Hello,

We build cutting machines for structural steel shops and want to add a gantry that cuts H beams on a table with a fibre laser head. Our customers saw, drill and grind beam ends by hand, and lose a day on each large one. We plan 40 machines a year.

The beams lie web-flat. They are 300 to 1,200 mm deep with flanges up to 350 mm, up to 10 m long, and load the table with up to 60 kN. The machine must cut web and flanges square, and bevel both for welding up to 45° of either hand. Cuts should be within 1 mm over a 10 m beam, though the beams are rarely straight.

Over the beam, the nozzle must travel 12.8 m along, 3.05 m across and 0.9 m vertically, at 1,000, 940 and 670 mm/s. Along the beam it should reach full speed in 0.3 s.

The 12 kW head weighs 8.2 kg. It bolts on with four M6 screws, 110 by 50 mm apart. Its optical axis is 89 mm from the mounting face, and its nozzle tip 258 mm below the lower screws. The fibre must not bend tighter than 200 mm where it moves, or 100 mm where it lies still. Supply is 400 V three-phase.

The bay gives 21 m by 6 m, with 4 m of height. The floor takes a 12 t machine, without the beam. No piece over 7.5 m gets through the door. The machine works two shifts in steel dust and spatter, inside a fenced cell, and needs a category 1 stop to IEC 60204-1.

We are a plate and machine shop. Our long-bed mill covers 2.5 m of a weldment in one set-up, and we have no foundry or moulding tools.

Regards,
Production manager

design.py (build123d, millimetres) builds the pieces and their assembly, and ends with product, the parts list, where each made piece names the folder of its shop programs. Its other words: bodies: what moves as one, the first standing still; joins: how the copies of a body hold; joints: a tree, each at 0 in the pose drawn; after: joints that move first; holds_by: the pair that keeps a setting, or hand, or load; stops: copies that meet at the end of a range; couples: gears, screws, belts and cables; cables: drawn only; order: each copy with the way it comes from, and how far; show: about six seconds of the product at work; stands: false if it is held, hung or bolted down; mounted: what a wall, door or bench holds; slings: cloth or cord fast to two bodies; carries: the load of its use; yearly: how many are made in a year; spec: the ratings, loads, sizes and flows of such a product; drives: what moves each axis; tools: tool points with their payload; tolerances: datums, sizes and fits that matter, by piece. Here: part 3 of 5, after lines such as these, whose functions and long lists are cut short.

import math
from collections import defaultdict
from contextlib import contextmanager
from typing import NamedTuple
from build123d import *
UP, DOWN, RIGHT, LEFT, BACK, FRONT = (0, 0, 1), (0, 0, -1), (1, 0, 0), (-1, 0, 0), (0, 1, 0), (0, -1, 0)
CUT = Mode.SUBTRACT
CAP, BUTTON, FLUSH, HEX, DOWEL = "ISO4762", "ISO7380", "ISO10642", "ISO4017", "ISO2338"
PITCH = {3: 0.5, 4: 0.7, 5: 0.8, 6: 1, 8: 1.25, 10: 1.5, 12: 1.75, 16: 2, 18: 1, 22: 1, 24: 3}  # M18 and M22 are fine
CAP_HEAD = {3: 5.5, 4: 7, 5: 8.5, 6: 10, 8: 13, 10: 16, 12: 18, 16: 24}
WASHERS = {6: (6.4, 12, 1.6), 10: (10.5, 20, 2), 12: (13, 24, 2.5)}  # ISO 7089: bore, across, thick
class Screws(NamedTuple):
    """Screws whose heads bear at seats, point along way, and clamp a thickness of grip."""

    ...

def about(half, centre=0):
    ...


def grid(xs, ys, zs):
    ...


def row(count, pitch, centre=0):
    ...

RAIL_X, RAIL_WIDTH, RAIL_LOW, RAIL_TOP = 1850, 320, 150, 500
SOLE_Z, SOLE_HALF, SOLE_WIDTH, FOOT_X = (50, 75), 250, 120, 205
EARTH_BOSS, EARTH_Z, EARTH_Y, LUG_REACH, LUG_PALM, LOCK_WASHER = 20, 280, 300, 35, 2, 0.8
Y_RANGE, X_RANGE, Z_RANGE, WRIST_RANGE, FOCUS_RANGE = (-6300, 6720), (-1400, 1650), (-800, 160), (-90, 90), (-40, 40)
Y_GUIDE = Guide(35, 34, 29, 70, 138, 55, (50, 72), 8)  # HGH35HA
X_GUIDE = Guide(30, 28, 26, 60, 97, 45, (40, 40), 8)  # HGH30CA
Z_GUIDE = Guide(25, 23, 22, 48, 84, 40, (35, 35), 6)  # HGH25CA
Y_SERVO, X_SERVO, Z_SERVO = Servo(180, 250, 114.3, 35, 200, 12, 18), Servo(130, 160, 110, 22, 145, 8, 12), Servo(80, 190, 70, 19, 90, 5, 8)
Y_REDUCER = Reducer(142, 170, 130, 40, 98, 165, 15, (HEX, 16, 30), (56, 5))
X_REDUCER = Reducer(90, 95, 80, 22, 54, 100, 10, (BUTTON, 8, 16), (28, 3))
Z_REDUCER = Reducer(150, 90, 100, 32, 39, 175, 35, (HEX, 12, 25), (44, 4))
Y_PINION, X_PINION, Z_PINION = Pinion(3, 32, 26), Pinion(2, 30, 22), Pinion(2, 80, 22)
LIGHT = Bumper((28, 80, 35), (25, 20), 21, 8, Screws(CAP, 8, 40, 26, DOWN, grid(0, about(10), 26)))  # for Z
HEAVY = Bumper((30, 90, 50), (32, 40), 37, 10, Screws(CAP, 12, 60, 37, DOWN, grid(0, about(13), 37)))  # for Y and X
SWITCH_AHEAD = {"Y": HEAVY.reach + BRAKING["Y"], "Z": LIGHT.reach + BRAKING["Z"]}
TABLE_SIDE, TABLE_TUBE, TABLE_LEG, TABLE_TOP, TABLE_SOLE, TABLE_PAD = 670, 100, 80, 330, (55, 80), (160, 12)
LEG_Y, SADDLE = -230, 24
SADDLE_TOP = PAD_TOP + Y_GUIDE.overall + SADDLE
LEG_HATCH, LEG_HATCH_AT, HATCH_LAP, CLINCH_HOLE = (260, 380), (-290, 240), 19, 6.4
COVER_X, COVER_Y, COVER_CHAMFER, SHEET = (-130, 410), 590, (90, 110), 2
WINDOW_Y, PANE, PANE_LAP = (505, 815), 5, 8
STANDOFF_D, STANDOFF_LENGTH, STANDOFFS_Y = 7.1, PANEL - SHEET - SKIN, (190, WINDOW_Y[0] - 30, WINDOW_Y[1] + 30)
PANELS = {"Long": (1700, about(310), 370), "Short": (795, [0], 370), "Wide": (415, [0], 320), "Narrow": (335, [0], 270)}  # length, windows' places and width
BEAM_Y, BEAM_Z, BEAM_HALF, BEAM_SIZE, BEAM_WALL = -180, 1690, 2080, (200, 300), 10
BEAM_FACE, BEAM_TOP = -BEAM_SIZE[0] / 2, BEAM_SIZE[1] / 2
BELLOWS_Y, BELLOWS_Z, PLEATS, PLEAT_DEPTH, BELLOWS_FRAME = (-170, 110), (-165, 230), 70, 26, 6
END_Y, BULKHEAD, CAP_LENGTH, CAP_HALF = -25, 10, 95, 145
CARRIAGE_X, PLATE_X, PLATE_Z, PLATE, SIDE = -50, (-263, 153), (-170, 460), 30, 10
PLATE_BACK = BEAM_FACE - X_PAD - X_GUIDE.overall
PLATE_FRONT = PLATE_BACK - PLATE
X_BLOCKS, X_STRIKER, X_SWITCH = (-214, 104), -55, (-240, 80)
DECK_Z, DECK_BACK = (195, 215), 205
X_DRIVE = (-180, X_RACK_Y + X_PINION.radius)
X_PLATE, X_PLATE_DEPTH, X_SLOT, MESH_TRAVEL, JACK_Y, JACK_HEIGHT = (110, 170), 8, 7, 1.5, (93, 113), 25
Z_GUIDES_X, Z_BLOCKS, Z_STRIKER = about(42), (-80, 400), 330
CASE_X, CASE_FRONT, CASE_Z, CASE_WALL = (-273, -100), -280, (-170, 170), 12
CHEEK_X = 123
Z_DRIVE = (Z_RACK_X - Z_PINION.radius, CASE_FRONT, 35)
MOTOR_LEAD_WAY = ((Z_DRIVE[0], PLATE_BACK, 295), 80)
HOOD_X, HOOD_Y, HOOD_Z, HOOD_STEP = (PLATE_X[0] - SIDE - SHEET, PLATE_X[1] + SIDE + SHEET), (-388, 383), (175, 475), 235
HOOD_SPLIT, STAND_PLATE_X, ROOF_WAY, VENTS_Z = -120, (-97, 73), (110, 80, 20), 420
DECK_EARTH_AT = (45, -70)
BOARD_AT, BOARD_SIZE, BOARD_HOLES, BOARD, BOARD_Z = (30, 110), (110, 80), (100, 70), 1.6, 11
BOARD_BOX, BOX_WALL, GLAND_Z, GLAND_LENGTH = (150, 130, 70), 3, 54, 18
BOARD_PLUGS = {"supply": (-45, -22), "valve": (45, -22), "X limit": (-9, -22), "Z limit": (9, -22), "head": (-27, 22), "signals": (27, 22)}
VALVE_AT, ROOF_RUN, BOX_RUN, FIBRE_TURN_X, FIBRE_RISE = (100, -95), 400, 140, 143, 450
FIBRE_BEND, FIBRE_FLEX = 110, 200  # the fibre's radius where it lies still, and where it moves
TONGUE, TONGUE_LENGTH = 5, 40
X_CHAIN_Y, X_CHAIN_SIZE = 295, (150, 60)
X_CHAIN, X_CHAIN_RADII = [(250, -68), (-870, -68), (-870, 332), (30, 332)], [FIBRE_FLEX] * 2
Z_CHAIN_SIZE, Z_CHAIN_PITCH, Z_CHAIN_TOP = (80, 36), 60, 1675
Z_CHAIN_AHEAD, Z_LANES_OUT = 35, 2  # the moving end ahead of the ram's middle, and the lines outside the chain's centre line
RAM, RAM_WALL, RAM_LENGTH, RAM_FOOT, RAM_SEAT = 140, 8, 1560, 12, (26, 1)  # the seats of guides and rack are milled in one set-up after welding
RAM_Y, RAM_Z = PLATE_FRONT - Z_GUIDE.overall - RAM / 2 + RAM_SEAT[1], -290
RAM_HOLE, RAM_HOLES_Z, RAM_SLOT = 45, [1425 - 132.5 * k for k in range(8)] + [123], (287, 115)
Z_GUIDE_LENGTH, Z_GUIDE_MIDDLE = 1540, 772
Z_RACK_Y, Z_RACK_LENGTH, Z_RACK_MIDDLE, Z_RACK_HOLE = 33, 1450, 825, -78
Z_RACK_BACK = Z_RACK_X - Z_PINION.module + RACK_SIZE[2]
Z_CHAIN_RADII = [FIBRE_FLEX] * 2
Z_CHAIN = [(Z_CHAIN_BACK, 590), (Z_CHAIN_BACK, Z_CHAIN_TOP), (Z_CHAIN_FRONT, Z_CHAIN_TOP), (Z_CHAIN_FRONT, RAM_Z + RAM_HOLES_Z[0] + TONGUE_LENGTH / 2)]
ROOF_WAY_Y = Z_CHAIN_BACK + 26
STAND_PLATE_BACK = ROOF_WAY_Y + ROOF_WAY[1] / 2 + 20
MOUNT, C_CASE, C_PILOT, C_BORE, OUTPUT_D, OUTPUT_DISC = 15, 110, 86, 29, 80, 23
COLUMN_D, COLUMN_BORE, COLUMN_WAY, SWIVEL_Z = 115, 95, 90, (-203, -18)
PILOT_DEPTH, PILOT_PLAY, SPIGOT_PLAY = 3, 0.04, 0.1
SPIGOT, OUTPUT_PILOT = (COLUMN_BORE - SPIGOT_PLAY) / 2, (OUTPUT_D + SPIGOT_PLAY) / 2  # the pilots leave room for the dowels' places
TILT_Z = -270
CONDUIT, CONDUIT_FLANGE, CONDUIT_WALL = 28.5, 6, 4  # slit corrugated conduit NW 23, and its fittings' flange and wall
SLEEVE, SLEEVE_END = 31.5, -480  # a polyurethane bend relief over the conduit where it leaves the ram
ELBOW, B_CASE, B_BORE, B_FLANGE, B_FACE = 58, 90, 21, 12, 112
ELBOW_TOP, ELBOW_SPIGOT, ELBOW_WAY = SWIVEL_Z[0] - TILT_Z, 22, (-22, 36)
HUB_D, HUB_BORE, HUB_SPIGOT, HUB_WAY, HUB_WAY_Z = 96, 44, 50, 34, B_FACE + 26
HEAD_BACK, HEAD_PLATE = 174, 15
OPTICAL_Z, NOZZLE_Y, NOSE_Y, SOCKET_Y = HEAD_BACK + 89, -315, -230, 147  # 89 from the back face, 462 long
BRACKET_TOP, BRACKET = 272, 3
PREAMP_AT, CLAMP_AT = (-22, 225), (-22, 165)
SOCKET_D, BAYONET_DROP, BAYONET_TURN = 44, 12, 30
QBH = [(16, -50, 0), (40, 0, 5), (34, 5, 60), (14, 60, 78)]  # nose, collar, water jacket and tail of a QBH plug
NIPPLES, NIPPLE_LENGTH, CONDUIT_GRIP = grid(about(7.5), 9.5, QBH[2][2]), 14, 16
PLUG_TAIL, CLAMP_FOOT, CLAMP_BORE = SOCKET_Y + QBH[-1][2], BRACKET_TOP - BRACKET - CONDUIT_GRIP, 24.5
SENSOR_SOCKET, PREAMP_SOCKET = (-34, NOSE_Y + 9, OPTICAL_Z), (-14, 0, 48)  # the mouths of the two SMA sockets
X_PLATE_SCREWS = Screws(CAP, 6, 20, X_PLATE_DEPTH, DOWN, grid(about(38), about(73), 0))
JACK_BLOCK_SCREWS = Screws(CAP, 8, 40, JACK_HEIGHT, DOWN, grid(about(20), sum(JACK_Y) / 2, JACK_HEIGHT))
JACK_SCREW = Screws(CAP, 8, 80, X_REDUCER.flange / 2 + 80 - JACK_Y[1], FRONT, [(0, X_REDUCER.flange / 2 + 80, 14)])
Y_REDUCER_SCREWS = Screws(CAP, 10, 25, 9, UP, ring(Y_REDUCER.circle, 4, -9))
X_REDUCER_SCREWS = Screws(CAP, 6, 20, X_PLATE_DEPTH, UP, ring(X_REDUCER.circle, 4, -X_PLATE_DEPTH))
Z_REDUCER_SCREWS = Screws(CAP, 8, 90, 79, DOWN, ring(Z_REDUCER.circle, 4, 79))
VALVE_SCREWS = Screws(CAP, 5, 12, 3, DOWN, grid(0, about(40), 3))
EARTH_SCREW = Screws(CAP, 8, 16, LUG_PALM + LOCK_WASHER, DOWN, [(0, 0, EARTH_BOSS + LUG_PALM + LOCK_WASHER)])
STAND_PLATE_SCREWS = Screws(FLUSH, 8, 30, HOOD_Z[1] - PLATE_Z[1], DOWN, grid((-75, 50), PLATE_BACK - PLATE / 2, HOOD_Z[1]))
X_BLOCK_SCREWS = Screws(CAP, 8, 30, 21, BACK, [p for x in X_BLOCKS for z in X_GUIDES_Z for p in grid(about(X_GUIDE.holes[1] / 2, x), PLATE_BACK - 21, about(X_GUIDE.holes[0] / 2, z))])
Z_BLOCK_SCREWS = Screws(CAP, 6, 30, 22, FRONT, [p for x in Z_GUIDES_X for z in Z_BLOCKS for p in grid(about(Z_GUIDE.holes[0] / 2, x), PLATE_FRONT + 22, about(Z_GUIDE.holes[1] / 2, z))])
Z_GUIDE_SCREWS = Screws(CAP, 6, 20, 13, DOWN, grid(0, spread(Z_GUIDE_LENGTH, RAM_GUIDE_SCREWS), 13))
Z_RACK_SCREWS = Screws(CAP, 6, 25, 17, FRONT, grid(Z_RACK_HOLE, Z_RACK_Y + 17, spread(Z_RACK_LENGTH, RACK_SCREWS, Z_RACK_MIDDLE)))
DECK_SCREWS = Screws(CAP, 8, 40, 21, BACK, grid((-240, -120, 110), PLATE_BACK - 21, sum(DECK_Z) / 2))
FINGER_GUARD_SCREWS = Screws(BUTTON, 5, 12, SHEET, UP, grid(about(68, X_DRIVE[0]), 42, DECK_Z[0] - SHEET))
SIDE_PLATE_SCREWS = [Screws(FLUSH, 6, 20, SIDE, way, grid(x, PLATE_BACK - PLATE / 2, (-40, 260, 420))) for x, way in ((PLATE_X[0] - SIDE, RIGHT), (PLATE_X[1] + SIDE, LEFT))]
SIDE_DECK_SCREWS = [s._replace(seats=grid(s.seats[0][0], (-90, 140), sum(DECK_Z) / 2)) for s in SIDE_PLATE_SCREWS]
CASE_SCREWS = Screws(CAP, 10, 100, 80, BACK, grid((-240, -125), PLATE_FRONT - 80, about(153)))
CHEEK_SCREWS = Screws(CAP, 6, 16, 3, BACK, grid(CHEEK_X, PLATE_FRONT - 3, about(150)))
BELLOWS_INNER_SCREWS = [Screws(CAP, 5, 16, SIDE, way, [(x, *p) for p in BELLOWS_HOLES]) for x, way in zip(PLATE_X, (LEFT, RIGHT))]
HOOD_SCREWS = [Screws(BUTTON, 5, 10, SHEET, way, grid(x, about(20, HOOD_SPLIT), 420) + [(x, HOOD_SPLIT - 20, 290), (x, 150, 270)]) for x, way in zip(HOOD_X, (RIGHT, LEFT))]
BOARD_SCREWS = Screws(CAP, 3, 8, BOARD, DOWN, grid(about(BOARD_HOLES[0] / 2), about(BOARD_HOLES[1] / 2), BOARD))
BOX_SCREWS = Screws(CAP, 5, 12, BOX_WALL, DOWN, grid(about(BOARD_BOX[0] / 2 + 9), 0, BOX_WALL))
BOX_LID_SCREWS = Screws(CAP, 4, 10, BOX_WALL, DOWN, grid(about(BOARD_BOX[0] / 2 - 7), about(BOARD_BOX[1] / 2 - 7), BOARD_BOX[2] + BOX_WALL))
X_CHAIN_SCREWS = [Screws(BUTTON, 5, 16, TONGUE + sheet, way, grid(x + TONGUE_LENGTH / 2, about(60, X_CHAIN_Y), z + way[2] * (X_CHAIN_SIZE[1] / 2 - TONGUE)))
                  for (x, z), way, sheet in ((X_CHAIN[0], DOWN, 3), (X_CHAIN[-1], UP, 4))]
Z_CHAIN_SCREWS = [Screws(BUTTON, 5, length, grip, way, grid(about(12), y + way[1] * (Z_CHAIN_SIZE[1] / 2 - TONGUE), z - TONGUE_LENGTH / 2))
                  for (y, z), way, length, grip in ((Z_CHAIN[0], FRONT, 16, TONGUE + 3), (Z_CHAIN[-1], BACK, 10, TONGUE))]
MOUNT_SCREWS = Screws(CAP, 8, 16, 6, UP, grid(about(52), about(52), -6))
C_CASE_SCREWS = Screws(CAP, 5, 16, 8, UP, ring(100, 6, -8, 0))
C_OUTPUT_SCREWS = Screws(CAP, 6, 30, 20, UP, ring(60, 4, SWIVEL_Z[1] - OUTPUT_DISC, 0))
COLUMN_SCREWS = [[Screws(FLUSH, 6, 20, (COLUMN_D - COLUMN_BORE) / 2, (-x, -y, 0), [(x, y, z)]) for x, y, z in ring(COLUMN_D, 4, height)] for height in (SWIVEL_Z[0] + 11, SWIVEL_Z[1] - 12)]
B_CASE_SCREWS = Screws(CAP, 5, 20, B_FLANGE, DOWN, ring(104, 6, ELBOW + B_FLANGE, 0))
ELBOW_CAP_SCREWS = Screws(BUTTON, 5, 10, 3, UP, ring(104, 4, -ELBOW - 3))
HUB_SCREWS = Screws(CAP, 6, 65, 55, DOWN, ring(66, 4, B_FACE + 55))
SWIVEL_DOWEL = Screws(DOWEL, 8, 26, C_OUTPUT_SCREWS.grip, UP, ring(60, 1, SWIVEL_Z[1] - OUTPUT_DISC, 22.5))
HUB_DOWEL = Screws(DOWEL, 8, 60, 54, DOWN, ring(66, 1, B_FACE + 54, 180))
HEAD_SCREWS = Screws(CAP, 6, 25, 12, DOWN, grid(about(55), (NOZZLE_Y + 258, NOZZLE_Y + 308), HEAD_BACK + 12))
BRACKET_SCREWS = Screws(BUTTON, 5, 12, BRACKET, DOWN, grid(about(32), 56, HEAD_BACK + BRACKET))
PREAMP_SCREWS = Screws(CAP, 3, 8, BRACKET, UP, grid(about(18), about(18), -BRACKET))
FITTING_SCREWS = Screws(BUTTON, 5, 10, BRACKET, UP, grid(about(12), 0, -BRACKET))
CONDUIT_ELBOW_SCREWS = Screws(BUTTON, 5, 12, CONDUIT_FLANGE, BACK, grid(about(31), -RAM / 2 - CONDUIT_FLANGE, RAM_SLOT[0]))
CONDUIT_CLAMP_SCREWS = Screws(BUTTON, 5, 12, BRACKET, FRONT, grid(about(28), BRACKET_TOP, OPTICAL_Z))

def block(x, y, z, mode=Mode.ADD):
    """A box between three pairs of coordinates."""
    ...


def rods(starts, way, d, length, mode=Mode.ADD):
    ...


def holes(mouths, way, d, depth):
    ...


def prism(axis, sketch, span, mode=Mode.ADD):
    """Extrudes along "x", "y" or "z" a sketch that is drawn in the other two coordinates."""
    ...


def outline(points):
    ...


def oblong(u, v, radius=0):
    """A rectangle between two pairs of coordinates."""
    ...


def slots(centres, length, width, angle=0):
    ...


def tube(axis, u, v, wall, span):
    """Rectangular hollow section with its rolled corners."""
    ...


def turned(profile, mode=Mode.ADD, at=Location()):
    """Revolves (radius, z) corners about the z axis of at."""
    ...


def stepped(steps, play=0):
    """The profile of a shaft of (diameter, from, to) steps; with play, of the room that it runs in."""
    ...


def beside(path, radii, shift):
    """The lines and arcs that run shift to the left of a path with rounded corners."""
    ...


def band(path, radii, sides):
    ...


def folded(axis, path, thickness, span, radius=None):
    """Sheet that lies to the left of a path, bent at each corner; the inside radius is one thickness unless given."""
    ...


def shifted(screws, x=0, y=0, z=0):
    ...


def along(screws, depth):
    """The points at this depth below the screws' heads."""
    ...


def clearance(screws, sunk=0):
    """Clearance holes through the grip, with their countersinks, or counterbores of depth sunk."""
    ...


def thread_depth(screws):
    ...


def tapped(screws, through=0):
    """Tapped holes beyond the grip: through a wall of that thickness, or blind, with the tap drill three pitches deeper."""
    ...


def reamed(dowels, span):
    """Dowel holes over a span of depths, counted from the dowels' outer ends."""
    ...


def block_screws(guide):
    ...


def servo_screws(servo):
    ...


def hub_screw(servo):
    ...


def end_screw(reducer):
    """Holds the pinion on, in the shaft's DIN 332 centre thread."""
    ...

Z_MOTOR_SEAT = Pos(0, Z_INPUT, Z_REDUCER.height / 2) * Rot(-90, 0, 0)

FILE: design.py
def make_z_chain():
    width, height = Z_CHAIN_SIZE
    line = Wire(beside(Z_CHAIN, Z_CHAIN_RADII, 0))
    links = [k * Z_CHAIN_PITCH / line.length for k in range(1, int(line.length / Z_CHAIN_PITCH) + 1)]
    with BuildPart() as part:
        for side in (-1, 1):
            prism("x", band(Z_CHAIN, Z_CHAIN_RADII, about(height / 2)), (side * width / 2, side * (width / 2 - 9)))
        with BuildSketch(Plane.YZ):
            with Locations(*(Pos(line @ t) * Rot(0, 0, math.degrees(math.atan2((line % t).Y, (line % t).X))) for t in links)):
                with GridLocations(0, height - 5, 1, 2):
                    Rectangle(20, 3)
        extrude(amount=width / 2 - 4, both=True)
        for screws in Z_CHAIN_SCREWS:
            _, y, z = screws.seats[0]
            block(about(width / 2), (y, y + TONGUE * screws.way[1]), (z - TONGUE_LENGTH / 2, z + TONGUE_LENGTH))
            clearance(screws)
    return part.part


# ---- Carriage
X_STRIKER_AT = Plane((X_STRIKER, PLATE_BACK, 0), x_dir=UP, z_dir=BACK).location
Z_STRIKER_AT = Plane((0, PLATE_FRONT, Z_STRIKER), x_dir=RIGHT, z_dir=FRONT).location
Z_DRIVE_AT = Plane(Z_DRIVE, x_dir=RIGHT, z_dir=FRONT).location
CHAIN_BRACKET_X = X_CHAIN[-1][0] - CARRIAGE_X + TONGUE_LENGTH / 2
CHAIN_BRACKET_SCREWS = Screws(CAP, 6, 16, 4, FRONT, grid(about(11, CHAIN_BRACKET_X), DECK_BACK + 4, sum(DECK_Z) / 2))


def pilot_bore(d, depth, at):
    """A bore down from the origin of at, with its lead-in."""
    turned([(0, 0), (d / 2 + 0.5, 0), (d / 2, -0.5), (d / 2, -depth), (0, -depth)], CUT, at)


def make_carriage_plate():
    with BuildPart() as part:
        block(PLATE_X, (PLATE_FRONT, PLATE_BACK), PLATE_Z)
        for screws in (X_BLOCK_SCREWS, Z_BLOCK_SCREWS, DECK_SCREWS):
            clearance(screws, PLATE - screws.grip)
        for screws in SIDE_PLATE_SCREWS + [CHEEK_SCREWS, STAND_PLATE_SCREWS]:
            tapped(screws)
        tapped(CASE_SCREWS, PLATE)
        for at, bumper in ((X_STRIKER_AT, HEAVY), (Z_STRIKER_AT, LIGHT)):
            with Locations(at):
                tapped(bumper.screws, PLATE)
        holes(grid(0, PLATE_BACK, about(SWITCH_AHEAD["Z"], Z_STRIKER)), FRONT, 18, PLATE)
        holes(MOTOR_LEAD_WAY[:1], FRONT, MOTOR_LEAD_WAY[1], PLATE)
    return part.part


DECK_POCKET = (about(X_PLATE[0] / 2 + 0.05, X_DRIVE[0]), about(X_PLATE[1] / 2 + MESH_TRAVEL, X_DRIVE[1]), 10)
DECK_WINDOW = (about(44, X_DRIVE[0]), about(45, X_DRIVE[1]), 10)

def make_deck():
    low, top = DECK_Z
    with BuildPart() as part:
        block(PLATE_X, (PLATE_BACK, DECK_BACK), DECK_Z)
        prism("z", oblong(*DECK_POCKET), (top - X_PLATE_DEPTH, top), CUT)
        prism("z", oblong(*DECK_WINDOW), DECK_Z, CUT)
        for screws in SIDE_DECK_SCREWS + [DECK_SCREWS, CHAIN_BRACKET_SCREWS]:
            tapped(screws)
        for screws, at in ((X_PLATE_SCREWS, X_DRIVE), (JACK_BLOCK_SCREWS, X_DRIVE), (BOX_SCREWS, BOARD_AT), (VALVE_SCREWS, VALVE_AT)):
            tapped(shifted(screws, *at, top), top - low)
        tapped(FINGER_GUARD_SCREWS, top - low)
        tapped(shifted(EARTH_SCREW, *DECK_EARTH_AT, top - EARTH_BOSS), top - low)
        holes([(*X_SWITCH, top)], DOWN, 18, top - low)
    return part.part


def make_x_motor_plate():
    """Slides toward the rack in the deck's pocket, whose sides take the thrust."""
    with BuildPart() as part:
        prism("z", oblong(about(X_PLATE[0] / 2), about(X_PLATE[1] / 2), 11), (-X_PLATE_DEPTH, 0))
        pilot_bore(X_REDUCER.pilot, X_PLATE_DEPTH, Location())
        prism("z", slots([p[:2] for p in X_PLATE_SCREWS.seats], X_SLOT + 2 * MESH_TRAVEL, X_SLOT, 90), (-X_PLATE_DEPTH, 0), CUT)
        clearance(X_REDUCER_SCREWS)
    return part.part


def make_jack_block():
    """Its screw pushes the X reducer into mesh."""
    with BuildPart() as part:
        block(about(30), JACK_Y, (0, JACK_HEIGHT))
        clearance(JACK_BLOCK_SCREWS)
        tapped(JACK_SCREW, JACK_Y[1] - JACK_Y[0])
    return part.part


def make_finger_guard():
    """Closes the gap between deck and beam behind the X pinion."""
    with BuildPart() as part:
        folded("x", [(55, DECK_Z[0]), (22, DECK_Z[0]), (22, BEAM_TOP + 3)], SHEET, (PLATE_X[0] + 2, 0))
        clearance(FINGER_GUARD_SCREWS)
    return part.part


def carriage_side(k):
    """Both halves of the hood lie on its top edge, also with their screws out."""
    step, front, back, top = BELLOWS_Y[0] + PLEAT_DEPTH - 2, HOOD_Y[0] + 8, HOOD_Y[1] - 8, HOOD_Z[1] - 2 * SHEET
    corners = [(PLATE_FRONT, PLATE_Z[0]), (step, PLATE_Z[0]), (step, DECK_Z[0] - 5), (DECK_BACK, DECK_Z[0] - 5), (DECK_BACK, top - 80),
               (back, top - 30), (back, top), (front, top), (front, top - 30), (PLATE_FRONT, top - 80)]
    with BuildPart() as part:
        prism("x", outline(corners), (PLATE_X[k], SIDE_PLATE_SCREWS[k].seats[0][0]))
        for screws in (SIDE_PLATE_SCREWS[k], SIDE_DECK_SCREWS[k], BELLOWS_INNER_SCREWS[k]):
            clearance(screws)
        tapped(HOOD_SCREWS[k], SIDE)
    return part.part


def make_left_carriage_side():
    return carriage_side(0)


def make_right_carriage_side():
    return carriage_side(1)


CASE_POCKET = ((CASE_X[0] + 15, CASE_X[1] + 30), about(135), 25)


def make_gear_case():
    """Its wide screw holes set the Z pinion's mesh."""
    with BuildPart() as part:
        block(CASE_X, (CASE_FRONT, PLATE_FRONT), CASE_Z)
        prism("y", oblong(*CASE_POCKET), (CASE_FRONT + CASE_WALL, PLATE_FRONT), CUT)
        pilot_bore(Z_REDUCER.pilot, CASE_WALL, Z_DRIVE_AT)
        holes(CASE_SCREWS.seats, BACK, CASE_SCREWS.d + 2 * MESH_TRAVEL, CASE_SCREWS.grip)
        holes(CASE_SCREWS.seats, FRONT, WASHERS[CASE_SCREWS.d][1] + 2 * MESH_TRAVEL, PLATE_FRONT - CASE_FRONT - CASE_SCREWS.grip)
        with Locations(Z_DRIVE_AT):
            tapped(Z_REDUCER_SCREWS, CASE_WALL)
    return part.part


def make_cheek():
    """Guards the Z blocks on the right."""
    with BuildPart() as part:
        tube("z", about(40, CHEEK_X), (PLATE_FRONT - 90, PLATE_FRONT), CHEEK_SCREWS.grip, CASE_Z)
        clearance(CHEEK_SCREWS, 90)
    return part.part


def make_chain_bracket():
    top = X_CHAIN[-1][1] + X_CHAIN_SIZE[1] / 2 + 4
    with BuildPart() as part:
        folded("x", [(X_CHAIN_Y + X_CHAIN_SIZE[0] / 2, top), (DECK_BACK, top), (DECK_BACK, DECK_Z[0])], 4, about(TONGUE_LENGTH / 2, CHAIN_BRACKET_X))
        clearance(CHAIN_BRACKET_SCREWS)
        clearance(shifted(X_CHAIN_SCREWS[1], -CARRIAGE_X))
    return part.part


def hood(cut_away):
    """Its halves come off forward and backward, and leave ram, chains and cables in place."""
    (left, right), (low, top) = HOOD_X, HOOD_Z
    with BuildPart() as part:
        folded("y", [(right, low), (right, top), (left, top), (left, low)], SHEET, HOOD_Y)
        block(HOOD_X, (BELLOWS_Y[0] - 4, HOOD_Y[1]), (low, HOOD_STEP), CUT)
        block(about(5, left), (X_CHAIN_Y - 80, HOOD_Y[1]), (low, X_CHAIN[-1][1] + 40), CUT)
        block((STAND_PLATE_X[0] - 1, STAND_PLATE_X[1] + 1), (RAM_Y - RAM / 2 - 4, STAND_PLATE_BACK + 1), about(5, top), CUT)
        for screws in HOOD_SCREWS:
            clearance(screws)
        block(HOOD_X, cut_away, HOOD_Z, CUT)
    return part.part


def make_front_hood():
    return hood((HOOD_SPLIT - 0.25, HOOD_Y[1]))


def make_rear_hood():
    return hood((HOOD_Y[0], HOOD_SPLIT + 0.25))


def make_hood_front():
    with BuildPart() as part:
        prism("y", oblong(HOOD_X, HOOD_Z, 2 * SHEET), (HOOD_Y[0] - SHEET, HOOD_Y[0]))
        block(about(20, Z_DRIVE[0]), about(5, HOOD_Y[0]), about(40, HOOD_Z[0]), CUT)
        block(about(25), about(5, HOOD_Y[0]), about(18, HOOD_Z[0]), CUT)  # for the conduit's elbow when the ram is raised
    return part.part


def make_hood_back():
    span = (HOOD_Y[1], HOOD_Y[1] + SHEET)
    with BuildPart() as part:
        prism("y", oblong(HOOD_X, (HOOD_STEP, HOOD_Z[1]), 2 * SHEET), span)
        prism("y", slots([(x, z) for x in row(3, 130, sum(HOOD_X) / 2) for z in row(6, 12, VENTS_Z)], 72, 7), span, CUT)  # vents
    return part.part


def make_stand_plate():
    """Screwed to the carriage plate's top edge, flush with the hood's roof."""
    width, length, radius = ROOF_WAY
    span = (PLATE_Z[1], HOOD_Z[1])
    with BuildPart() as part:
        block(STAND_PLATE_X, (PLATE_FRONT, STAND_PLATE_BACK), span)
        prism("z", oblong(about(width / 2), about(length / 2, ROOF_WAY_Y), radius), span, CUT)
        clearance(STAND_PLATE_SCREWS)
    return part.part


def make_chain_canopy():
    (front, back), (low, top) = about(84, X_CHAIN_Y), about(42, X_CHAIN[-1][1] + 4)
    with BuildPart() as part:
        folded("x", [(back, low), (back, top), (front, top), (front, low)], SHEET, (HOOD_X[0] - 70, HOOD_X[0]))
    return part.part


def make_chain_stand():
    front = Z_CHAIN[0][0] - Z_CHAIN_SIZE[1] / 2 - 3
    with BuildPart() as part:
        folded("z", [(-65, front + 60), (-65, front), (65, front), (65, front + 60)], 3, (HOOD_Z[1], Z_CHAIN[0][1] - 8))
        clearance(Z_CHAIN_SCREWS[0])
    return part.part


def make_distribution_board():
    with BuildPart() as part:
        block(about(BOARD_SIZE[0] / 2), about(BOARD_SIZE[1] / 2), (0, BOARD))
        holes(BOARD_SCREWS.seats, DOWN, 3.2, BOARD)
    return part.part


def box_plan(inset=0):
    return oblong(about(BOARD_BOX[0] / 2 - inset), about(BOARD_BOX[1] / 2 - inset), 7 - inset)


def make_board_box():
    width, length, height = BOARD_BOX
    glands = [(x, BOX_WALL - length / 2, GLAND_Z) for x, _ in BOARD_PLUGS.values()]
    with BuildPart() as part:
        prism("z", box_plan(), (0, height))
        prism("z", box_plan(BOX_WALL), (BOX_WALL, height), CUT)
        block(about(width / 2 + 17), about(20), (0, BOX_WALL))
        rods([(x, y, 0) for x, y, _ in BOX_LID_SCREWS.seats], UP, 12, height)
        rods([(x, y, 0) for x, y, _ in BOARD_SCREWS.seats], UP, 7, BOARD_Z)
        rods(glands, FRONT, 16, BOX_WALL + GLAND_LENGTH)
        holes(glands, FRONT, 10, BOX_WALL + GLAND_LENGTH)
        clearance(BOX_SCREWS)
        for screws in (BOX_LID_SCREWS, shifted(BOARD_SCREWS, z=BOARD_Z)):
            tapped(screws, thread_depth(screws))
    return part.part


def make_board_box_lid():
    with BuildPart() as part:
        prism("z", box_plan(), (BOARD_BOX[2], BOARD_BOX[2] + BOX_WALL))
        clearance(BOX_LID_SCREWS)
    return part.part


# ---- Ram and wrist
def make_ram():
    with BuildPart() as part:
        tube("z", about(RAM / 2), about(RAM / 2), RAM_WALL, (RAM_FOOT, RAM_LENGTH))
        holes(grid(0, -RAM / 2, RAM_HOLES_Z), BACK, RAM_HOLE, RAM_WALL)
        for x in Z_GUIDES_X:
            block(about(RAM_SEAT[0] / 2, x), about(RAM_SEAT[1], RAM / 2), (0, RAM_LENGTH), CUT)
        block((-RAM / 2, Z_RACK_BACK), (Z_RACK_Y, RAM / 2), (0, RAM_LENGTH), CUT)
        prism("y", slots([(0, RAM_SLOT[0])], RAM_SLOT[1], RAM_HOLE, 90), (-RAM / 2, 0), CUT)
        holes(grid(Z_GUIDES_X, RAM / 2, [Z_GUIDE_MIDDLE + p[1] for p in Z_GUIDE_SCREWS.seats]), FRONT, Z_GUIDE_SCREWS.d, RAM_WALL)
        tapped(CONDUIT_ELBOW_SCREWS, RAM_WALL)
    return part.part


def make_conduit_elbow():  # its halves are drawn as one
    """Grips the conduit in its sleeve, and leads the fibre out of the ram's slot at its own radius."""
    face, z = -RAM / 2 - CONDUIT_FLANGE, RAM_SLOT[0]
    with BuildPart() as part:
        prism("y", oblong(about(40), about(21, z), 8), (face, -RAM / 2))
        holes([(0, face, z)], BACK, SLEEVE, CONDUIT_FLANGE)
        with BuildSketch(Plane((0, face, z), z_dir=FRONT)):
            Circle(SLEEVE / 2 + CONDUIT_WALL)
            Circle(SLEEVE / 2, mode=CUT)
        revolve(axis=Axis((0, face, z + FIBRE_BEND), LEFT), revolution_arc=45)
        clearance(CONDUIT_ELBOW_SCREWS)
    return part.part


def make_conduit_clamp():  # its halves are drawn as one
    """Turns the fibre forward from its plug's tail, and grips the conduit parallel to B, so that no tilt points it at a rail."""
    y, z = PLUG_TAIL + FIBRE_BEND, OPTICAL_Z + FIBRE_BEND
    with BuildPart() as part:
        prism("y", oblong(about(36), about(20, OPTICAL_Z), 6), (CLAMP_FOOT, BRACKET_TOP - BRACKET))
        rods([(0, y, z - CONDUIT_WALL)], UP, CONDUIT + 2 * CONDUIT_WALL, CONDUIT_WALL + CONDUIT_GRIP)
        for d, mode in ((CONDUIT, Mode.ADD), (CLAMP_BORE, CUT)):
            with BuildSketch(Plane((0, PLUG_TAIL, OPTICAL_Z), z_dir=BACK)):
                Circle(d / 2)
            revolve(axis=Axis((0, PLUG_TAIL, z), RIGHT), revolution_arc=90, mode=mode)
        split(bisect_by=Plane((0, CLAMP_FOOT, 0), z_dir=BACK))
        holes([(0, y, z)], UP, CONDUIT, CONDUIT_GRIP)
        tapped(CONDUIT_CLAMP_SCREWS, thread_depth(CONDUIT_CLAMP_SCREWS))
    return part.part


def make_ram_foot():
    with BuildPart() as part:
        prism("z", oblong(about(RAM / 2), about(RAM / 2), 1.5 * RAM_WALL), (0, RAM_FOOT))
        holes([(0, 0, 0)], UP, C_CASE + 2, RAM_FOOT)
        for x in Z_GUIDES_X:  # the guides' seats run out through the foot
            block(about(RAM_SEAT[0] / 2, x), about(RAM_SEAT[1], RAM / 2), (0, RAM_FOOT), CUT)
        tapped(MOUNT_SCREWS, RAM_FOOT)
    return part.part


def make_z_rack_pad():
    with BuildPart() as part:
        block(about(-RAM / 2 - Z_RACK_HOLE, Z_RACK_HOLE), (Z_RACK_Y - 12, Z_RACK_Y), about(Z_RACK_LENGTH / 2, Z_RACK_MIDDLE))
        tapped(Z_RACK_SCREWS, 12)
    return part.part


def make_chain_bar():
    front = Z_CHAIN_SIZE[1] / 2 - Z_CHAIN_AHEAD
    with BuildPart() as part:
        block(about(RAM / 2 - RAM_WALL - 0.1), (front, front + 6), (RAM_HOLES_Z[0] - 20, RAM_LENGTH - 5))
        tapped(shifted(Z_CHAIN_SCREWS[1], 0, -RAM_Y, -RAM_Z), 6)
    return part.part


def make_mounting_disc():
    with BuildPart() as part:
        prism("z", oblong(about(RAM / 2), about(RAM / 2), 1.5 * RAM_WALL), (-MOUNT, 0))
        pilot_bore(C_PILOT, MOUNT, Location())
        for screws in (MOUNT_SCREWS, C_CASE_SCREWS):
            clearance(screws, MOUNT - screws.grip)
    return part.part


C_OUTPUT = [(OUTPUT_D, SWIVEL_Z[1] - 3, 5), (OUTPUT_D + 8, 5, 18), (C_BORE + 8, 18, 95)]
B_OUTPUT = [(B_BORE + 8, 12, 78), (OUTPUT_D + 4, 78, 90), (OUTPUT_D, 90, B_FACE)]


def hollow_output(steps, bore, screws, dowel):
    """A gearmotor's output flange, crossed-roller race and cable tube."""
    with BuildPart() as part:
        turned(stepped(steps))
        holes([(0, 0, steps[0][1])], UP, bore, steps[-1][2] - steps[0][1])
        reamed(dowel, (0, dowel.length + 2))
        tapped(screws, thread_depth(screws))
    return part.part


def make_c_gearmotor():
    with BuildPart() as part:
        turned(stepped([(C_PILOT - PILOT_PLAY, -5, 0), (C_CASE, 0, C_OUTPUT[-1][2])]))
        turned(stepped(C_OUTPUT, 0.03), CUT)
        tapped(C_CASE_SCREWS, thread_depth(C_CASE_SCREWS))
    return part.part


def make_c_output():
    return hollow_output(C_OUTPUT, C_BORE, C_OUTPUT_SCREWS, SWIVEL_DOWEL)


def make_b_gearmotor():
    with BuildPart() as part:
        turned(stepped([(B_CASE - 2, B_OUTPUT[0][1], ELBOW - 10), (B_CASE - 0.03, ELBOW - 10, ELBOW), (2 * ELBOW, ELBOW, ELBOW + B_FLANGE), (B_CASE + 2, ELBOW + B_FLANGE, B_FACE - 6)]))
        turned(stepped(B_OUTPUT, 0.03), CUT)
        clearance(B_CASE_SCREWS)
    return part.part


def make_b_output():
    return hollow_output(B_OUTPUT, B_BORE, HUB_SCREWS, HUB_DOWEL)


def make_output_disc():
    top, low, pilot = SWIVEL_Z[1], SWIVEL_Z[1] - OUTPUT_DISC, OUTPUT_PILOT
    with BuildPart() as part:
        turned([(C_BORE / 2, low), (SPIGOT - 1, low), (SPIGOT, low + 1), (SPIGOT, top - 0.5), (SPIGOT - 0.5, top),
                (pilot + 0.5, top), (pilot, top - 0.5), (pilot, top - PILOT_DEPTH), (C_BORE / 2, top - PILOT_DEPTH)])
        clearance(C_OUTPUT_SCREWS)
        reamed(SWIVEL_DOWEL, (0, SWIVEL_DOWEL.grip))
        for screws in COLUMN_SCREWS[1]:
            tapped(screws)
    return part.part


def make_swivel_column():
    (low, top), outside, bore = SWIVEL_Z, COLUMN_D / 2, COLUMN_BORE / 2
    with BuildPart() as part:
        turned([(bore + 0.5, low), (outside - 1, low), (outside, low + 1), (outside, top - 1), (outside - 1, top), (bore + 0.5, top), (bore, top - 0.5),
                (bore, top - OUTPUT_DISC), (COLUMN_WAY / 2, top - OUTPUT_DISC), (COLUMN_WAY / 2, low + OUTPUT_DISC), (bore, low + OUTPUT_DISC), (bore, low + 0.5)])
        for screws in COLUMN_SCREWS[0] + COLUMN_SCREWS[1]:
            clearance(screws)
    return part.part


TILT_AT = Pos(0, 0, TILT_Z) * Rot(90, 0, 0)


def make_elbow():
    with BuildPart() as part:
        Cylinder(ELBOW, 2 * ELBOW)
        block(about(ELBOW), (0, ELBOW_TOP), about(ELBOW))
        turned([(0, 0), (SPIGOT, 0), (SPIGOT, ELBOW_SPIGOT - 0.5), (SPIGOT - 0.5, ELBOW_SPIGOT), (0, ELBOW_SPIGOT)], at=Pos(0, ELBOW_TOP, 0) * Rot(-90, 0, 0))
        pilot_bore(B_CASE, ELBOW, Pos(0, 0, ELBOW))
        holes([(0, 0, 0)], DOWN, B_CASE + 2, ELBOW)
        holes([(0, 0, ELBOW_WAY[0])], BACK, ELBOW_WAY[1], ELBOW_TOP + ELBOW_SPIGOT)
        tapped(B_CASE_SCREWS)
        tapped(ELBOW_CAP_SCREWS)
        with Locations(TILT_AT.inverse()):
            for screws in COLUMN_SCREWS[0]:
                tapped(screws)
    return part.part


def make_elbow_cap():
    with BuildPart() as part:
        rods([(0, 0, -ELBOW)], DOWN, 2 * ELBOW, ELBOW_CAP_SCREWS.grip)
        clearance(ELBOW_CAP_SCREWS)
    return part.part


def make_tilt_hub():
    back, front, pilot, spigot = B_FACE - PILOT_DEPTH, HEAD_BACK - HEAD_PLATE, OUTPUT_PILOT, (HUB_SPIGOT - PILOT_PLAY) / 2
    with BuildPart() as part:
        turned([(HUB_BORE / 2, B_FACE), (pilot, B_FACE), (pilot, back + 0.5), (pilot + 0.5, back), (HUB_D / 2 - 0.5, back), (HUB_D / 2, back + 0.5), (HUB_D / 2, front),
                (spigot, front), (spigot, front + PILOT_DEPTH - 0.5), (spigot - 0.5, front + PILOT_DEPTH), (HUB_BORE / 2, front + PILOT_DEPTH)])
        clearance(HUB_SCREWS)
        reamed(HUB_DOWEL, (0, HUB_DOWEL.grip))
        holes([(0, 0, HUB_WAY_Z)], BACK, HUB_WAY, HUB_D / 2)
    return part.part


def make_head_plate():
    with BuildPart() as part:
        prism("z", oblong(about(65), (-130, 70), 15), (HEAD_BACK - HEAD_PLATE, HEAD_BACK))
        pilot_bore(HUB_SPIGOT, HEAD_PLATE, Pos(0, 0, HEAD_BACK - HEAD_PLATE) * Rot(180, 0, 0))
        clearance(HUB_SCREWS, 7)
        reamed(HUB_DOWEL, about(HEAD_PLATE))
        tapped(HEAD_SCREWS, HEAD_PLATE)
        tapped(BRACKET_SCREWS, HEAD_PLATE)
    return part.part


def make_fibre_bracket():
    """Takes the conduit's pull off the fibre plug, which passes its open slot, and carries the preamplifier and the lead's socket."""
    with BuildPart() as part:
        folded("x", [(42, HEAD_BACK), (BRACKET_TOP, HEAD_BACK), (BRACKET_TOP, OPTICAL_Z + 40)], BRACKET, about(48))
        folded("y", [(40, HEAD_BACK), (54, HEAD_BACK), (54, OPTICAL_Z - 20)], BRACKET, (100, BRACKET_TOP - 12))
        block(about(18), (BRACKET_TOP - BRACKET, BRACKET_TOP), (OPTICAL_Z - 18, OPTICAL_Z + 40), CUT)
        clearance(CONDUIT_CLAMP_SCREWS)
        prism("z", oblong(about(28), (80, 140), 8), about(5, HEAD_BACK), CUT)
        clearance(BRACKET_SCREWS)
        for screws, at in ((PREAMP_SCREWS, PREAMP_AT), (FITTING_SCREWS, CLAMP_AT)):
            clearance(shifted(screws, *at, HEAD_BACK + BRACKET))
    return part.part


OPTICS_AT = Pos(0, 0, OPTICAL_Z) * Rot(-90, 0, 0)
LENS_Y, HEAD_PORTS = -70, grid((-33, -11, 11, 33), 30, HEAD_BACK + 32)


def make_cutting_head():
    with BuildPart() as part:
        prism("y", oblong(about(48), about(52, OPTICAL_Z), 8), (-180, 20))
        block(about(48), (-85, 30), (HEAD_BACK, OPTICAL_Z - 40))  # focus drive
        prism("z", oblong(about(63), (-70, 6), 6), (HEAD_BACK, HEAD_BACK + HEAD_SCREWS.grip))
        block(about(25), (20, 60), about(25, OPTICAL_Z))  # collimator
        for y in (5, -128, -160):
            block(about(38), about(10, y), (OPTICAL_Z, OPTICAL_Z + 55))  # cover glass drawers and status lamps
        rods([(-25, -128, OPTICAL_Z + 55)], UP, 14, 7)
        rods(grid(about(14), -70, OPTICAL_Z + 50), UP, 9, 4)  # centring screws
        rods(HEAD_PORTS, BACK, 14, 14)
        turned([(0, NOSE_Y), (24, NOSE_Y), (24, -212), (36, -196), (36, -180), (SOCKET_D / 2, -180), (SOCKET_D / 2, SOCKET_Y), (0, SOCKET_Y)], at=OPTICS_AT)
        rods([(-SOCKET_D / 2 - 4, SOCKET_Y - BAYONET_DROP, OPTICAL_Z)], RIGHT, 4, SOCKET_D + 8)  # bayonet pins
        rods([SENSOR_SOCKET], RIGHT, 8, 14)
        turned(stepped([(22, NOSE_Y, LENS_Y + FOCUS_RANGE[0] - 10), (50.06, LENS_Y + FOCUS_RANGE[0] - 10, LENS_Y + FOCUS_RANGE[1] + 10), (QBH[0][0] + 0.03, LENS_Y + FOCUS_RANGE[1] + 10, SOCKET_Y)]), CUT, OPTICS_AT)
        clearance(HEAD_SCREWS)
    return part.part


def make_focus_lens():
    with BuildPart() as part:
        Cylinder(25, 20)
    return part.part


def make_nozzle():
    length = NOSE_Y - NOZZLE_Y
    with BuildPart() as part:
        turned([(1, -length), (3, -length), (12, 16 - length), (14, 16 - length), (20, -12), (22, -12), (22, 0), (11, 0), (11, 10), (8, 10)])
    return part.part


def make_fibre_plug():
    with BuildPart() as part:
        turned(stepped(QBH))
        rods(NIPPLES, UP, 8, NIPPLE_LENGTH)
    return part.part


def make_lock_ring():
    """Drops over the plug's collar, and is turned onto the socket's pins."""
    inside, lip, collar, low = SOCKET_D / 2 + 0.1, QBH[2][0] / 2 + 0.5, QBH[1][2], -BAYONET_DROP - 8
    with BuildPart() as part:
        turned([(inside, low), (26, low), (26, collar + 4), (lip, collar + 4), (lip, collar), (inside, collar)])
        for turn in (0, 180):
            for start, sweep, floor in ((-6, BAYONET_TURN + 12, -BAYONET_DROP - 2), (BAYONET_TURN - 7, 14, low)):
                slot = oblong((lip, 30), (floor, 2.2 - BAYONET_DROP))
                revolve(slot.moved(Rot(0, 0, turn + start) * Plane.XZ.location), Axis.Z, sweep, mode=CUT)
    return part.part


def bracket_fitting(height, screws, sockets=()):
    with BuildPart() as part:
        prism("z", oblong(about(24), about(height / 2), 3), (0, 40))
        for mouth in sockets:
            rods([mouth], DOWN, 8, 10)
        tapped(screws, thread_depth(screws))
    return part.part


def make_preamplifier():
    return bracket_fitting(50, PREAMP_SCREWS, [PREAMP_SOCKET])


def make_lead_socket():
    return bracket_fitting(22, FITTING_SCREWS)


# ---- Fasteners
def make_screw(kind, d, length):
    shank = [(0, -length), (d / 2 - 0.5, -length), (d / 2, 0.5 - length)]
    with BuildPart() as part:
        if kind == HEX:
            turned(shank + [(d / 2, 0), (0, 0)])
            with BuildSketch():
                RegularPolygon(0.75 * d, 6, major_radius=False)
            extrude(amount=0.625 * d)
        else:
            rim = {CAP: CAP_HEAD[d], BUTTON: {5: 9.5, 6: 10.5, 8: 14}.get(d), FLUSH: 2.24 * d}[kind] / 2
            head = {CAP: [(d / 2, 0), (rim, 0), (rim, d), (0, d)],
                    BUTTON: [(d / 2, 0), (rim, 0), (rim, 0.15 * d), (0.45 * d, 0.55 * d), (0, 0.55 * d)],
                    FLUSH: [(d / 2, d / 2 - rim), (rim, 0), (0, 0)]}[kind]
            turned(shank + head)
            with BuildSketch(Plane.XY.offset(head[-1][1])):
                RegularPolygon((0.4 if kind == CAP else 0.32) * d, 6, major_radius=False)
            extrude(amount=-(0.55 if kind == CAP else 0.35) * d, mode=CUT)
    return part.part


def hexagon_nut(d, across, height, collar=0):
    with BuildPart() as part:
        with BuildSketch():
            RegularPolygon(across / 2, 6, major_radius=False)
            Circle(d / 2, mode=CUT)
        extrude(amount=height)
        if collar:
            turned([(d / 2, height), (0.47 * across, height), (0.4 * across, height + collar), (d / 2, height + collar)])
    return part.part


def make_splice_nut():
    return hexagon_nut(16, 24, 14.8)


def make_jack_nut():
    return hexagon_nut(8, 13, 6.8)


def make_clinch_nut():
    with BuildPart() as part:
        turned([(2.5, -0.9), (CLINCH_HOLE / 2, -0.9), (CLINCH_HOLE / 2, 0), (4.35, 0), (4.35, 2), (2.5, 2)])
    return part.part


def make_lock_nut(d):
    return hexagon_nut(d, *{5: (8, 4.7, 1.5), 6: (10, 5.2, 1.8)}[d])


def make_washer(bore, across, thickness):
    with BuildPart() as part:
        turned([(bore / 2, 0), (across / 2, 0), (across / 2, thickness), (bore / 2, thickness)])
    return part.part


def make_lock_washer():
    return make_washer(8.4, 15, LOCK_WASHER)


def make_standoff():
    return make_washer(5, STANDOFF_D, STANDOFF_LENGTH)


def make_dowel(d, length):
    with BuildPart() as part:
        rods([(0, 0, 0)], UP, d, length)
        chamfer(part.edges().filter_by(GeomType.CIRCLE), d / 10)
    return part.part


# ---- Parts list
STEEL, THIN_STEEL, ALLOY = "mild steel S235", "steel DC01", "aluminium 6061-T6"
GREY, BLACK, WHITE, BRIGHT, PALE, ANODISED = "#525254 paint", "#1c1c1d paint", "#e9e9ea paint", "steel", "#cfc9be paint", "#202022 anodised aluminium"
PIECES = {}


def made(material, finish, *names):
    for name in names:
        PIECES[name] = {"folder": name.lower().replace(" ", "_"), "material": material, "finish": finish}


def bought(title, finish, material, parts, **more):
    """parts: the pieces of one unit, with their grams."""
    for name, grams in parts.items():
        PIECES[name] = {"bought": title, "finish": finish, "material": material, "grams": grams, **more}


def thread(male, d, start, end):
    return {"male": male, "d": d, "pitch": PITCH[d], "from": list(start), "to": list(end)}


def threads_for(screws, at=Location()):
    ends = zip(along(screws, screws.grip), along(screws, screws.grip + thread_depth(screws)))
    return [thread(False, screws.d, *((at * Pos(p)).position for p in pair)) for pair in ends]


made(STEEL, GREY, "Long side", "Short outer side", "Short inner side", "Nose side", "Nose tie side", "Long top", "Short top", "Nose top", "Long bottom",
     "Short bottom", "Nose bottom", "Nose cap", "End plate", "Rail diaphragm", "Joint plate", "Nose joint plate", "Y stop", "Tie tube", "Tie flange", "Tie shim", "Stand pad", "Lug pad",
     "Trough", "Feed trough", "Trough cleat", "Chain pad", "Stand plate", "Post flange", "Post arm", "Left post", "Right post", "Tow plate", "Chain bracket", "Chain stand", "Ram", "Ram foot", "Chain bar", "Z rack pad")
made(STEEL, BRIGHT, "Long guide pad", "Short guide pad", "Nose guide pad", "Long rack pad", "Short rack pad", "Nose strip", "X guide pad", "X rack pad", "Earth boss",
     "Calibration plate", "Glide plate", "Feed glide plate")
made(STEEL, "#55524c steel", "Slat")
made(STEEL, "#2a2a2b steel", "Slider rod")
made(STEEL, BLACK, "Foot gusset", "Foot sole", "Table side", "Table end cap", "Table cross tube", "Table leg", "Table sole", "Tray runner", "Table baffle", "Fixed post",
     "Table pad", "Table end bar", "Slider", "Handle bar", "Scrap tray", "Tray guide", "Tray stop", "Tray handle", "Bellows frame")
made(STEEL, "#333335 paint", "Saddle", "Leg foot", "Leg column", "Leg gusset", "Gusset toe", "Leg head", "Knee plate", "Knee strip", "Beam channel", "Beam back", "Beam back end", "Beam hatch", "Beam rib", "Beam pad", "Bulkhead",
     "X stop", "Low stop", "Tray arm", "Chain tray", "Rail guard", "Pinion guard", "Finger guard")
made(STEEL, "zinc steel", "Lug plate", "Lug eye")
made(STEEL, PALE, "Moving post", "Post hook")

made(STEEL, "blackened steel", "Striker", "Heavy striker", "Motor plate", "Draw bar", "X motor plate", "Jack block")
made(STEEL, WHITE, "Stand foot", "Stand arm", "Stand box", "Cover rim", "Corner post", "Long shield arm", "Short shield arm", "Arm foot")
made(THIN_STEEL, WHITE, "Cover shell", "Mirrored cover shell", "Left hatch shell", "Right hatch shell", "Leg hatch", "Cover lid", "Rear tray", "Long narrow sill", "Short narrow sill", "Long wide sill", "Short wide sill",
     *(f"{panel} {layer}" for panel in PANELS for layer in ("tray", "skin")))
made(THIN_STEEL, GREY, "Beam cap", "Front hood", "Rear hood", "Hood front", "Hood back", "Chain canopy", "Post hatch")
made(ALLOY, GREY, "Carriage plate", "Deck", "Left carriage side", "Right carriage side", "Gear case", "Cheek")
made(ALLOY, "aluminium", "Mounting disc")
made(ALLOY, ANODISED, "Output disc", "Swivel column", "Elbow", "Elbow cap", "Tilt hub", "Head plate")
made("aluminium 5052-H32", ANODISED, "Fibre bracket")
made("acetal (POM)", "black plastic", "Guard shoe")
made("FR4", "green plastic", "Distribution board")

for name, height in (("Rail foot", SOLE_Z[0]), ("Table foot", TABLE_SOLE[0])):
    bought(f"bolt-down levelling foot M24, pad 120, {height + 50} high, with lock nut", "zinc steel", "steel", {name: 2200}, threads=[thread(True, 24, (0, 0, height), (0, 0, height + 50))])
bought("linear guide HGR35, butted rail of 18420 with two HGH35HA blocks", BRIGHT, "steel", {"Y guide rail": 116000, "Y guide block": 1920})
bought("linear guide HGR30 x 3680 with two self-lubricating HGH30CA blocks", BRIGHT, "steel", {"X guide rail": 16400, "X guide block": 880})
bought("linear guide HGR25 x 1540 with two self-lubricating HGH25CA blocks", BRIGHT, "steel", {"Z guide rail": 4900, "Z guide block": 510})
bought("hardened ground rack, module 3, 29 x 29, butted run of 14850", BRIGHT, "steel", {"Left Y rack": 87000, "Right Y rack": 87000})
bought("hardened ground rack, module 2, 24 x 24, butted run of 3400", BRIGHT, "steel", {"X rack": 14000})
bought("hardened ground rack, module 2, 24 x 24 x 1450", BRIGHT, "steel", {"Z rack": 5900})
for axis, gear, grams in (("Y", Y_PINION, 1200), ("X", X_PINION, 410), ("Z", Z_PINION, 3300)):
    bought(f"hardened ground pinion, module {gear.module}, {gear.teeth} teeth, keyed", BRIGHT, "steel", {f"{axis} pinion": grams})
bought("AC servo motor 400 V 2.9 kW, 18.6 Nm, flange 180, absolute encoder, 24 V spring brake 40 Nm", BLACK, "aluminium", {"Y servo": 14500, "Y rotor": 5000})
bought("AC servo motor 400 V 1.5 kW, 8.3 Nm, flange 130, absolute encoder, 24 V spring brake 16 Nm", BLACK, "aluminium", {"X servo": 7000, "X rotor": 2400})
bought("AC servo motor 400 V 1 kW, 3.2 Nm, flange 80, absolute encoder, 24 V spring brake", BLACK, "aluminium", {"Z servo": 3100, "Z rotor": 1100})
bought("planetary reducer 142, 15:1, IP65", "aluminium", "steel", {"Y reducer": 12500, "Y reducer output": 4200, "Y reducer input": 900})
bought("planetary reducer 90, 10:1, IP65", "aluminium", "steel", {"X reducer": 2700, "X reducer output": 800, "X reducer input": 300})
bought("right-angle hypoid reducer 150, 35:1, IP65", PALE, "aluminium", {"Z reducer": 4600, "Z reducer output": 2500, "Z reducer input": 250})
bought("hollow strain wave servo gear motor, size 25, 400 W, 100:1, with brake, encoder, crossed-roller bearing and lip seal", ANODISED, "aluminium", {"C gearmotor": 2500, "C output": 800})
bought("hollow strain wave servo gear motor, size 20, 400 W, 100:1, with brake, encoder, crossed-roller bearing and lip seal", ANODISED, "aluminium", {"B gearmotor": 1900, "B output": 650})
bought("fibre laser cutting head 12 kW, 24 V, with focus servo motor and its driver, QBH bayonet socket and SMA sensor socket", PALE, "aluminium", {"Cutting head": 7750, "Focus lens": 120})
bought("long bevel nozzle with ceramic sensor body, M22 x 1", "#6f675c paint", "copper", {"Nozzle": 330}, threads=[thread(True, 22, (0, 0, 0), (0, 0, 10))])
bought("QBH fibre plug, water cooled, with interlock contacts", PALE, "stainless steel", {"Fibre plug": 400})
bought("bayonet lock ring of a QBH socket", PALE, "stainless steel", {"Lock ring": 140})
bought("split 45 degree flange elbow for conduit NW 23 in a bend relief sleeve", "black plastic", "PA6", {"Conduit elbow": 60})
bought("split 90 degree flange elbow with a clamp for conduit NW 23", "black plastic", "PA6", {"Conduit clamp": 75}, threads=threads_for(CONDUIT_CLAMP_SCREWS))
bought("capacitive height preamplifier 24 V, SMA", PALE, "aluminium", {"Preamplifier": 150}, threads=threads_for(PREAMP_SCREWS))
bought("keyed socket for the head's lead, 10 pins", PALE, "aluminium", {"Lead socket": 80}, threads=threads_for(FITTING_SCREWS))
bought("terminal box IP65, 24 V terminals and earth bar", "#c8c8c4 paint", "steel", {"Terminal box": 3000})
bought("die-cast box IP65, 150 x 130 x 70, with lugs and six glands", "aluminium", "aluminium", {"Board box": 620},
       threads=threads_for(BOX_LID_SCREWS) + threads_for(shifted(BOARD_SCREWS, z=BOARD_Z)))
bought("gasketed lid for a die-cast box 150 x 130", "aluminium", "aluminium", {"Board box lid": 160})
bought("floor connector box IP65: 400 V motor plugs, encoder and 24 V plugs, earth bar, and ways for fibre, gas and water", GREY, "steel", {"Connector box": 5000})
bought("automatic oil pump 24 V 20 W, 2 litres", "#d9c98a plastic", "PC", {"Oil pump": 3200})
bought("metering oil distributor, three ways", "brass", "brass", {"Oil distributor": 350})
bought("proportional gas valve 24 V 5 W, 25 bar", "aluminium", "aluminium", {"Gas valve": 650})
bought("inductive limit switch M18 x 1, 24 V", "brass", "brass", {"Limit switch": 80}, threads=[thread(True, 18, (0, 0, 0), (0, 0, 60))])
bought("polyurethane buffer 25 x 20 with M8 stud", "#c9a227 plastic", "TPU", {"Buffer": 25}, threads=[thread(True, 8, (0, 0, 0), (0, 0, -10))])
bought("polyurethane buffer 32 x 40 with M10 stud, 90 J", "#c9a227 plastic", "TPU", {"Heavy buffer": 60}, threads=[thread(True, 10, (0, 0, 0), (0, 0, -10))])
bought("sensor nut M18 x 1", "brass", "brass", {"Switch nut": 8}, threads=[thread(False, 18, (0, 0, 0), (0, 0, 4))])
bought("emergency stop button in a surface box, two channels, 24 V", "#c0281e plastic", "PA6", {"Stop button": 190})
bought("grommet for a 50 hole in a 10 wall", "black rubber", "rubber EPDM", {"Grommet": 9})
bought("grommet for a 110 x 80 opening in a 15 wall", "black rubber", "rubber EPDM", {"Roof grommet": 25})
bought("grommet for a 110 x 80 opening in a 10 wall", "black rubber", "rubber EPDM", {"Beam grommet": 20})
bought("laser line profile scanner with camera, 24 V 10 W", BLACK, "aluminium", {"Profile scanner": 1800})
bought("crimped ring lug M8, 16 mm2", "copper", "copper", {"Cable lug": 12})
bought("serrated lock washer DIN 6798 A 8.4", "zinc steel", "steel", {"Lock washer": 0.8})
for side in ("Left", "Right"):
    bought(f"pleated flame-resistant bellows, {side.lower()}", "#1d1d1e fabric", "fabric", {f"{side} bellows": 1500})
bought("gliding energy chain 110 x 50, R200", "#1c1c1d plastic", "PA6", {"Y chain": 13000})
bought("closed energy chain 150 x 60, R200", "#2a2a2b plastic", "PA6", {"X chain": 5200})
bought("open energy chain 80 x 36, R200", "#1c1c1d plastic", "PA6", {"Z chain": 1770})
for panel, (length, places, width) in PANELS.items():
    bought(f"fireproof mineral board 22 thick, cut to {length - 4 * SHEET} long", "#2b2b2b paint", "mineral board", {f"{panel} lining": round((0.78 * length - 0.31 * width * len(places)) * 8)})
for name, panel in (("Side pane", "Long"), ("Wide pane", "Wide"), ("Narrow pane", "Narrow")):
    bought(f"laser filter window, 1080 nm, {PANELS[panel][2] + 2 * PANE_LAP} x {WINDOW_Y[1] - WINDOW_Y[0] + 2 * PANE_LAP} x {PANE}", "clear #46a822 acrylic", "acrylic", {name: 2 * PANELS[panel][2]})
bought("welded H section 1330 x 430 x 10000", "#474748 paint", "steel", {"H section": 2768000}, prop=True)
PIECES.update({"Splice nut": {"bought": "ISO4032 M16"}, "Jack nut": {"bought": "ISO4032 M8"}, "Clinch nut": {"bought": "CLINCH M5"}, "Standoff": {"bought": f"STANDOFF M5x{STANDOFF_LENGTH}"}})
PIECES.update({f"Washer M{d}": {"bought": f"ISO7089 M{d}"} for d in WASHERS})

REDUCERS = {"Y": Y_REDUCER, "X": X_REDUCER, "Z": Z_REDUCER}
for (axis, reducer), guide, servo, grams in zip(REDUCERS.items(), (Y_GUIDE, X_GUIDE, Z_GUIDE), (Y_SERVO, X_SERVO, Z_SERVO), (87, 13, 43)):
    bought(f"extra large washer, ISO 7094, size {reducer.end_screw[1]}", "zinc steel", "steel", {f"{axis} end washer": grams})
    PIECES[f"{axis} reducer output"]["threads"] = threads_for(end_screw(reducer))
    PIECES[f"{axis} reducer input"]["threads"] = threads_for(hub_screw(servo))
    PIECES[f"{axis} guide block"]["threads"] = threads_for(block_screws(guide))
PIECES["Y reducer"]["threads"] = threads_for(Y_REDUCER_SCREWS) + threads_for(servo_screws(Y_SERVO), Pos(0, 0, Y_REDUCER.height))
PIECES["X reducer"]["threads"] = threads_for(X_REDUCER_SCREWS) + threads_for(servo_screws(X_SERVO), Pos(0, 0, X_REDUCER.height))
PIECES["Z reducer"]["threads"] = threads_for(servo_screws(Z_SERVO), Z_MOTOR_SEAT)
PIECES["C gearmotor"]["threads"] = threads_for(C_CASE_SCREWS)
PIECES["C output"]["threads"] = threads_for(C_OUTPUT_SCREWS)
PIECES["B output"]["threads"] = threads_for(HUB_SCREWS)
PIECES["Cutting head"]["threads"] = [thread(False, 22, (0, NOSE_Y, OPTICAL_Z), (0, NOSE_Y + 13, OPTICAL_Z))]

# ---- Assembly: each copy's place and body, its joins, and the order
PLACES, BODIES, JOINS, BENCHES, MOUNTED = defaultdict(list), defaultdict(list), [], [[]], []
HALF_TURN = Rot(0, 0, 180)


def join(how, copy, *others):
    JOINS.extend([copy, other, how] for other in others)


def step(copies, way, travel, then=None):
    """The way out, and then a second move if one is needed."""
    route = {"path": [list(Vector(way) * travel), list(then)]} if then else {"from": [round(v, 4) for v in way], "travel": travel}
    BENCHES[-1].append({"put": list(copies), **route})


class Frame(NamedTuple):
    """Where a sub-assembly's pieces are drawn from. With hand = -1, places and ways are mirrored in x."""

    origin: Location
    body: str
    hand: int = 1

    def at(self, x=0, y=0, z=0, turn=Location()):
        return self._replace(origin=self.origin * Pos(self.hand * x, y, z) * turn)

    def facing(self, point, way, x_dir=None):
        """A frame at that point whose z axis points that way."""
        return self.at(*point, Plane((0, 0, 0), x_dir=x_dir, z_dir=(self.hand * way[0], *way[1:])).location)._replace(hand=1)

    def on(self, body):
        return self._replace(body=body)

    def swung(self):
        """For a piece that is symmetric in y: on the left it is turned end for end."""
        return Frame(self.origin * HALF_TURN, self.body) if self.hand < 0 else self

    def flipped(self, z):
        """For a plate whose middle lies at z: on the left it is turned over."""
        return Frame(self.origin * Pos(0, 0, 2 * z) * Rot(0, 180, 0), self.body) if self.hand < 0 else self

    def point(self, x, y, z):
        return self.at(x, y, z).origin.position

    def way(self, way):
        return (self.point(*way) - self.origin.position).normalized()

    def copy(self, piece):
        PLACES[piece].append(self.origin)
        BODIES[self.body].append(name := f"{piece}-{len(PLACES[piece])}")
        return name

    def put(self, piece, way=UP, travel=400, weld=(), **joins):
        step([name := self.copy(piece)], self.way(way), travel)
        for how, others in dict(joins, weld=weld).items():
            join(how, name, *others)
        return name

    def screws(self, screws):
        piece = f"{ {CAP: 'Cap screw', BUTTON: 'Button screw', FLUSH: 'Countersunk screw', HEX: 'Bolt'}[screws.kind]} M{screws.d}x{screws.length}"
        PIECES[piece] = {"bought": f"{screws.kind} M{screws.d}x{screws.length}"}
        return [self.facing(seat, [-v for v in screws.way]).copy(piece) for seat in screws.seats]

    def screw(self, *patterns):
        for screws in patterns:
            step(self.screws(screws), -self.way(screws.way), screws.length + 15)

    def screw_on_washers(self, screws, serrated=False):
        piece, thickness = ("Lock washer", LOCK_WASHER) if serrated else (f"Washer M{screws.d}", WASHERS[screws.d][2])
        seats = [tuple(p) for p in along(screws, -thickness)]
        step([self.facing(seat, screws.way).copy(piece) for seat in seats], -self.way(screws.way), 30)
        self.screw(screws._replace(seats=seats))

    def bolt(self, screws):
        """Screws with nylon-insert nuts."""
        self.screw(screws)
        PIECES[piece := f"Lock nut M{screws.d}"] = {"bought": f"ISO7040 M{screws.d}"}
        step([self.facing(tuple(p), screws.way).copy(piece) for p in along(screws, screws.grip)], self.way(screws.way), 30)

    def dowel(self, dowels, holder, travel=0, then=None):
        PIECES[piece := f"Dowel {dowels.d}x{dowels.length}"] = {"bought": f"{DOWEL} {dowels.d}x{dowels.length}"}
        for seat in dowels.seats:
            step([name := self.facing(seat, dowels.way).copy(piece)], -self.way(dowels.way), travel or dowels.length + 15, then)
            join("press", name, holder)


@contextmanager
def aside(name, way=UP, travel=800, then=None):
    """What is put inside this block is built on a bench of its own, and then brought in as one."""
    BENCHES.append([])
    yield
    steps = BENCHES.pop()
    BENCHES[-1].append({"group": name, "steps": steps})
    step(["@" + name], way, travel, then)


SIDES = {-1: "left", 1: "right"}
FLOOR = Frame(Location(), "ground")
RAILS = {hand: Frame(Pos(hand * RAIL_X, 0, 0), "ground", hand) for hand in SIDES}
LEGS = {hand: Frame(Pos(hand * RAIL_X, LEG_Y, SADDLE_TOP), "gantry", hand) for hand in SIDES}
BEAM = Frame(Pos(0, BEAM_Y, BEAM_Z), "gantry")
BEAM_ENDS = {hand: BEAM._replace(hand=hand).at(BEAM_HALF, END_Y) for hand in SIDES}
CARRIAGE = BEAM.at(CARRIAGE_X).on("carriage")
RAM_FRAME = CARRIAGE.at(0, RAM_Y, RAM_Z).on("ram")
SWIVEL = RAM_FRAME.on("swivel")
